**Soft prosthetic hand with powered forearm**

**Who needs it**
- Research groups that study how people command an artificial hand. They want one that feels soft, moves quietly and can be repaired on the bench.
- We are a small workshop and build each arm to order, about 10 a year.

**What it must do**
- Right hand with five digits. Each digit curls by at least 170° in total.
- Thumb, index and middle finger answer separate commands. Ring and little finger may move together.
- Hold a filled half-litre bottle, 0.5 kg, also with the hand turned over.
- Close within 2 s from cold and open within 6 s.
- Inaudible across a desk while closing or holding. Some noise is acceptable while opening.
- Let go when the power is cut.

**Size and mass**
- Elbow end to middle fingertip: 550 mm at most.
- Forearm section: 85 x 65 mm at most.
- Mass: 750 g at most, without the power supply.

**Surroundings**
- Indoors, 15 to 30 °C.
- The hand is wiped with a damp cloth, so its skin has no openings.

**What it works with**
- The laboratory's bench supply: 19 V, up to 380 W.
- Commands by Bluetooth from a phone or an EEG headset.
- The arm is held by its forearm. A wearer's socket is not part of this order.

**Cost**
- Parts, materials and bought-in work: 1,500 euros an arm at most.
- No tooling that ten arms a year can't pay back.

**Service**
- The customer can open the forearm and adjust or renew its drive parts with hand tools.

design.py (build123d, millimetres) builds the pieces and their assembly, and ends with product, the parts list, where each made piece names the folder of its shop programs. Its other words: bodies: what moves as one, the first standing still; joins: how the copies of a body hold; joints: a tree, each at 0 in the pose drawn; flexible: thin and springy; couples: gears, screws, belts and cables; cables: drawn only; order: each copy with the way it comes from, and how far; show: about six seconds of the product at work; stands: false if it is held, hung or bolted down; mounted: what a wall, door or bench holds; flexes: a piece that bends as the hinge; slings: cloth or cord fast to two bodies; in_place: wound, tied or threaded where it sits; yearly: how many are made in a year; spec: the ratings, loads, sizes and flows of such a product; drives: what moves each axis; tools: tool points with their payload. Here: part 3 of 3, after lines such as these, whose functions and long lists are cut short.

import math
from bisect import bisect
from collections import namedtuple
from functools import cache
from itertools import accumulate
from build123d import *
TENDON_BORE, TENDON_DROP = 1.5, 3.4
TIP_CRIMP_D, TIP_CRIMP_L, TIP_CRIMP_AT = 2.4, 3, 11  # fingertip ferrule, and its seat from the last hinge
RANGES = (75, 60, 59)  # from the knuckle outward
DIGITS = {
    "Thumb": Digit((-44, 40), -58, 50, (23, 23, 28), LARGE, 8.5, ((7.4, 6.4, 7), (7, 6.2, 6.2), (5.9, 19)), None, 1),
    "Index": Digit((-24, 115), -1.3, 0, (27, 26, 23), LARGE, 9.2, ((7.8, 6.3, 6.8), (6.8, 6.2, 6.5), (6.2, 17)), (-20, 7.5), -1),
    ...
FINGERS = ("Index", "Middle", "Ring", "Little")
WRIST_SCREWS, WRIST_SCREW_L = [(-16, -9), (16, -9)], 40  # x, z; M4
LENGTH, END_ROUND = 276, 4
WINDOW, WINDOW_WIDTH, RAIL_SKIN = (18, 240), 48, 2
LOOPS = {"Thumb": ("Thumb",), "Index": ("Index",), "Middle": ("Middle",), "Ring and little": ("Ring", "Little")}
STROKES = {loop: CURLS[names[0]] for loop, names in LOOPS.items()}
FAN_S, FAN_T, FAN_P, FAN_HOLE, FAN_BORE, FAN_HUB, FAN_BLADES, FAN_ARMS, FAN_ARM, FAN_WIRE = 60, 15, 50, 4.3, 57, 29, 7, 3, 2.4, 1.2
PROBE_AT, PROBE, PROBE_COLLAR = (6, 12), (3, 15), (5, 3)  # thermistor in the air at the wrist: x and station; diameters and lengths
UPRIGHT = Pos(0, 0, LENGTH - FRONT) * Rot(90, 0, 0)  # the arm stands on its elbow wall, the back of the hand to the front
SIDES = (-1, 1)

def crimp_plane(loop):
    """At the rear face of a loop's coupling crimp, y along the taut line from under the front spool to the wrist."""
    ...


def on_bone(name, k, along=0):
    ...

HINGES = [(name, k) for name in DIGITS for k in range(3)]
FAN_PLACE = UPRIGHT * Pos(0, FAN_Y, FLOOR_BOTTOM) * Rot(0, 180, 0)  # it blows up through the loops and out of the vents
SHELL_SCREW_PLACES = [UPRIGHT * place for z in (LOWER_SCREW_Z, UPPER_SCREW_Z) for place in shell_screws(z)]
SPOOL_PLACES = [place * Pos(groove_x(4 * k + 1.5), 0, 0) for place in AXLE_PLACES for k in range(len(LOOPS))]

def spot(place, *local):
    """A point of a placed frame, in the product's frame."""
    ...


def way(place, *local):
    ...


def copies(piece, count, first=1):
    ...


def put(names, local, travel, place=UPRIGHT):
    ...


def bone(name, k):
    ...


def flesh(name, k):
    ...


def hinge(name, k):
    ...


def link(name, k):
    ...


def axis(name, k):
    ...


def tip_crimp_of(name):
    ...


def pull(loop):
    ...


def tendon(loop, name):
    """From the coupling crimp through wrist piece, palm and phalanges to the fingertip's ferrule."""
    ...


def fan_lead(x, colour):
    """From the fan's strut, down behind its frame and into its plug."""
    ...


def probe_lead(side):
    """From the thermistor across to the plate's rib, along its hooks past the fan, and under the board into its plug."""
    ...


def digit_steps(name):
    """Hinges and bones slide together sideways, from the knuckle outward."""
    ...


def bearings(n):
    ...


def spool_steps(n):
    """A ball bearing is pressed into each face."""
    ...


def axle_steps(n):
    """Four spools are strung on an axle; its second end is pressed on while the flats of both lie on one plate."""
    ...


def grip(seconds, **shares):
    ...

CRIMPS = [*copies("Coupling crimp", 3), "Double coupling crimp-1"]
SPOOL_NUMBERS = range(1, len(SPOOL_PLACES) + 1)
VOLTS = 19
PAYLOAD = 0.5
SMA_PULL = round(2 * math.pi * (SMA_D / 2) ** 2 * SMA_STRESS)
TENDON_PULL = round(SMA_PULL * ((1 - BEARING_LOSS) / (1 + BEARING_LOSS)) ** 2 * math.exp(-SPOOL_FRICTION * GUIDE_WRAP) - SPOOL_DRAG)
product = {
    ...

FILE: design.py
    "bodies": {
        "forearm": ["Bottom shell-1"],
        **{link(name, k): [bone(name, k), *([hinge(name, k + 1), flesh(name, k + 1)] if k < 2 else [tip_crimp_of(name)])] for name, k in HINGES},
        **{pull(loop): [crimp] for loop, crimp in zip(LOOPS, CRIMPS)},
        **{f"spool {n}": [f"Spool-{n}", *bearings(n)] for n in SPOOL_NUMBERS},
        "fan": ["Fan rotor-1"],
    },
    "joins": [
        ["Palm flesh-1", "Palm-1", "overmould"],
        *[[flesh(name, k), other, "overmould"] for name, k in HINGES for other in (bone(name, k - 1), bone(name, k))],
        *[[hinge(name, k), bone(name, j), "press"] for name, k in HINGES for j in (k - 1, k)],  # the grip holds until the pour; in use the pockets key the blocks and the flesh shuts them in
        *[[part, "Central plate-1", "press"] for part in (*copies("Shell nut", 8), *copies("Terminal post", 8), *copies("Fan insert", 4), "Wrist thermistor-1")],
        *[[bearing, f"Spool-{n}", "press"] for n in SPOOL_NUMBERS for bearing in bearings(n)],
        *[[end, f"Spool axle-{n}", "press"] for n in (1, 2) for end in copies("Spool end", 2, 2 * n - 1)],
        *[[f"{part}-1", "Controller board-1", "solder"] for part in ("Power socket", "Bluetooth module", "Smoothing capacitor", "Thermal cut-out", "Fan socket", "Thermistor socket")],
        *[[f"{part} plug-1", f"{part} socket-1", "press"] for part in ("Fan", "Thermistor")],  # held by its friction latch, and pulled by hand
    ],
    "joints": [
        *[{"name": axis(name, k), "type": "hinge", "on": link(name, k - 1), "moves": link(name, k), "at": spot(on_bone(name, k), 0, 0, 0),
           "axis": way(on_bone(name, k), -1, 0, 0), "range": [0, RANGES[k]], "flexes": flesh(name, k)} for name, k in HINGES],
        *[{"name": pull(loop), "type": "slide", "on": "forearm", "moves": pull(loop), "at": spot(UPRIGHT * crimp_plane(loop).location, 0, 0, 0),
           "axis": way(UPRIGHT * crimp_plane(loop).location, 0, -1, 0), "range": [0, STROKES[loop]]} for loop in LOOPS],
        # the spools are idlers, each turned by its loop's wire
        *[{"name": f"spool {n}", "type": "hinge", "on": "forearm", "moves": f"spool {n}", "at": spot(place, 0, 0, 0), "axis": way(place, -1, 0, 0)}
          for n, place in enumerate(SPOOL_PLACES, 1)],
        {"name": "fan", "type": "hinge", "on": "forearm", "moves": "fan", "at": spot(FAN_PLACE, 0, 0, 0), "axis": way(FAN_PLACE, 0, 0, 1)},
    ],
    # a hinge is no slack strap but a springy TPU web, fast in two bones; web and flesh spring the digit open as its loop cools
    "slings": [[hinge(name, k), link(name, k - 1), link(name, k)] for name, k in HINGES],
    # one tendon a digit: its three hinges share the stroke by their stiffness, within 6 degrees of this ratio, until the digit touches something
    "couples": [{"follows": axis(name, k), "drive": pull(loop), "ratio": RANGES[k] / STROKES[loop], "cable": True} for loop, names in LOOPS.items() for name in names for k in range(3)],
    "drives": [
        *[{"joint": pull(loop), "by": [f"{loop} SMA loop-1", crimp], "rated": len(names) * TENDON_PULL, "peak": len(names) * SMA_PULL, "speed": 18}
          for (loop, names), crimp in zip(LOOPS.items(), CRIMPS)],
        {"joint": "fan", "by": ["Fan frame-1", "Fan rotor-1"], "rated": 0.001, "peak": 0.002, "speed": 4200 * 6},
    ],
    "tools": [
        {"on": "Palm-1", "at": spot(UPRIGHT, 5, 80, -40), "payload_kg": PAYLOAD},  # in the full grip
        # the same load as the digits bear it: on the four fingers or, with the hand turned over, half on the thumb
        *[{"on": bone(name, 1), "at": spot(on_bone(name, 1, d.lengths[1] / 2), 0, 0, -TENDON_DROP), "payload_kg": PAYLOAD / (4 if name in FINGERS else 2)} for name, d in DIGITS.items()],
    ],
    # Rails: 19 V from the bench supply, by the power socket. The loops' rail, chopped to a mean of 19.5 A for the 1.75 s of closing and 1.5 A to hold, lies behind
    #        transistor Q6 and is dead until the controller arms it. Controller and fan lie behind Q7 and a 0.5 A fuse; 3.3 V, 0.35 A peak from
    #        the board's converter. The 11.1 V backpack battery, with its own fuse and protection, closes the hand in 5.5 s; neither supply is part of the arm.
    # SMA loops: 4.7 ohm, 4 A and a 5 A fuse each, the double loop 8 A and 10 A; plus on the rear terminal posts, the front posts on transistors Q1 to Q4.
    # Fan: 12 V, 0.13 A, on transistor Q5 behind 54 ohm, by its two leads and keyed plug; it runs while the hand opens, and while the controller starts.
    # Sensors: a shunt with its amplifier for each loop (1.6 V at full current) and a divider on the supply, which give the controller each wire's
    #        resistance and so its stroke; a thermistor on the board and one at the wrist, by its two leads and keyed plug. No encoders, no brake.
    # Hold: the controller keeps each wire at 90 C. That takes 30 W in cold air, and 19 W once the air in the forearm has settled at 46 C.
    # Heat: without the controller, an RC for each loop follows its power and its cooling, with or without the fan. Its comparator then chops that loop's current
    #        alone, at a level that falls as the air warms: the wire goes on pulling, at about 120 C for good and 130 C for a moment. A closing stays under that level
    #        (2.1 s at full current), also straight after an opening. Q6 opens only if a loop's transistor has shorted, or the cut-out among the wires feels 60 C of air.
    # Stop: the switch turns Q6 and Q7 off, which cuts loops, fan and controller; the loops cool and the digits let go.
    "cables": [*[tendon(loop, name) for loop, names in LOOPS.items() for name in names], fan_lead(FAN_WIRE / 2, "red plastic"), fan_lead(-FAN_WIRE / 2, "black plastic"),
               *map(probe_lead, SIDES)],

    "order": [
        *[digit_steps(name) for name in DIGITS],
        {"group": "hand", "steps": [
            {"put": ["Palm-1"]},
            put(copies("Wrist nut", 2), (0, 0, -1), 12),
            *[put(f"@{name.lower()}", (DIGITS[name].mouth, 0, 0), 14, on_bone(name, 0)) for name in DIGITS],
            # each tendon is threaded from its fingertip, until its ferrule lies on the seat's shoulder; the pour then seals it in
            *[put(tip_crimp_of(name), (0, 1, 0), DIGITS[name].lengths[2] - TIP_CRIMP_AT, on_bone(name, 0)) for name in DIGITS],
            # the flesh is not put on but cast, all at once
            put("Palm flesh-1", (0, 0, 1), 40),
            *[put(flesh(name, k), (0, 0, 1), 30) for name, k in HINGES]]},
        {"group": "controller", "steps": [{"put": ["Controller board-1"]}, put(["Power socket-1", "Bluetooth module-1", "Smoothing capacitor-1", "Fan socket-1", "Thermistor socket-1"], (0, 0, -1), 10), put("Thermal cut-out-1", (0, 0, 1), 10)]},
        *[spool_steps(n) for n in SPOOL_NUMBERS],
        *map(axle_steps, (1, 2)),
        {"put": ["Central plate-1"]},
        put([*copies("Shell nut", 4), *copies("Fan insert", 4)], (0, 0, -1), 12),
        put(copies("Shell nut", 4, 5), (0, 0, 1), 12),
        put("Wrist piece-1", (0, 1, 0), 10),
        put("@hand", (0, 1, 0), 20),
        # nothing hangs under the plate yet, so a straight driver reaches the wrist screws from the elbow end
        put(copies("Wrist washer", 2), (0, -1, 0), WINDOW[0]),
        put(copies("Wrist screw", 2), (0, -1, 0), LENGTH + WRIST_SCREW_L),
        put("@controller", (0, 0, -1), 25),
        put(copies("Board screw", 3), (0, 0, -1), 10),
        put(copies("Terminal post", 8), (0, 0, 1), 18),
        put(copies("Spring washer", 8), (0, 0, -1), 8),
        put(copies("Post nut", 8), (0, 0, -1), 8),
        put(["Fan frame-1", "Fan rotor-1"], (0, 0, -1), 25),
        put("Fan guard-1", (0, 0, -1), 10),
        put(copies("Fan screw", 4), (0, 0, -1), 25),
        put("Wrist thermistor-1", (0, 0, -1), PROBE[1]),
        put(["Fan plug-1", "Thermistor plug-1"], (0, 0, -1), 8),
        *[put(f"@axle {n}", (0, 0, 1), 20) for n in (1, 2)],
        *[{"put": [f"{loop} SMA loop-1", crimp], "in_place": "wound"} for loop, crimp in zip(LOOPS, CRIMPS)],
        put(copies("Terminal washer", 8), (0, 0, 1), 8),
        put(copies("Spring washer", 8, 9), (0, 0, 1), 8),
        put(copies("Retaining screw", 8), (0, 0, 1), 10),  # each strand is drawn taut by its spare end, and clamped with wire under both sides of its washer
        put("Bottom shell-1", (0, 0, -1), 35),
        *[put(screw, (0, 0, 1), 10, place) for screw, place in zip(copies("Shell screw", 4), SHELL_SCREW_PLACES)],
        put(copies("Spool cap", 2), (0, 0, 1), 25),
        put("Top shell-1", (0, 0, 1), 35),
        *[put(screw, (0, 0, 1), 10, place) for screw, place in zip(copies("Shell screw", 4, 5), SHELL_SCREW_PLACES[4:])],
    ],
    "show": [
        grip(1, thumb=0.6, index=0.93),  # pinch: the two pads meet
        grip(1, thumb=0.68, index=0.93, middle=1),  # tripod: the three pads close as round a pencil
        {**(opened := grip(1.2)), "move": {**opened["move"], "fan": 720}},
        grip(1, thumb=0.6, index=0.93, middle=1, ring=1),  # full grip
        {"move": {**opened["move"], "fan": 1800}, "seconds": 2},
    ],
    "stands": False,
    "mounted": ["Bottom shell-1"],
    "spec": {"grams": 698, "volts": VOLTS, "watts": 380},
}
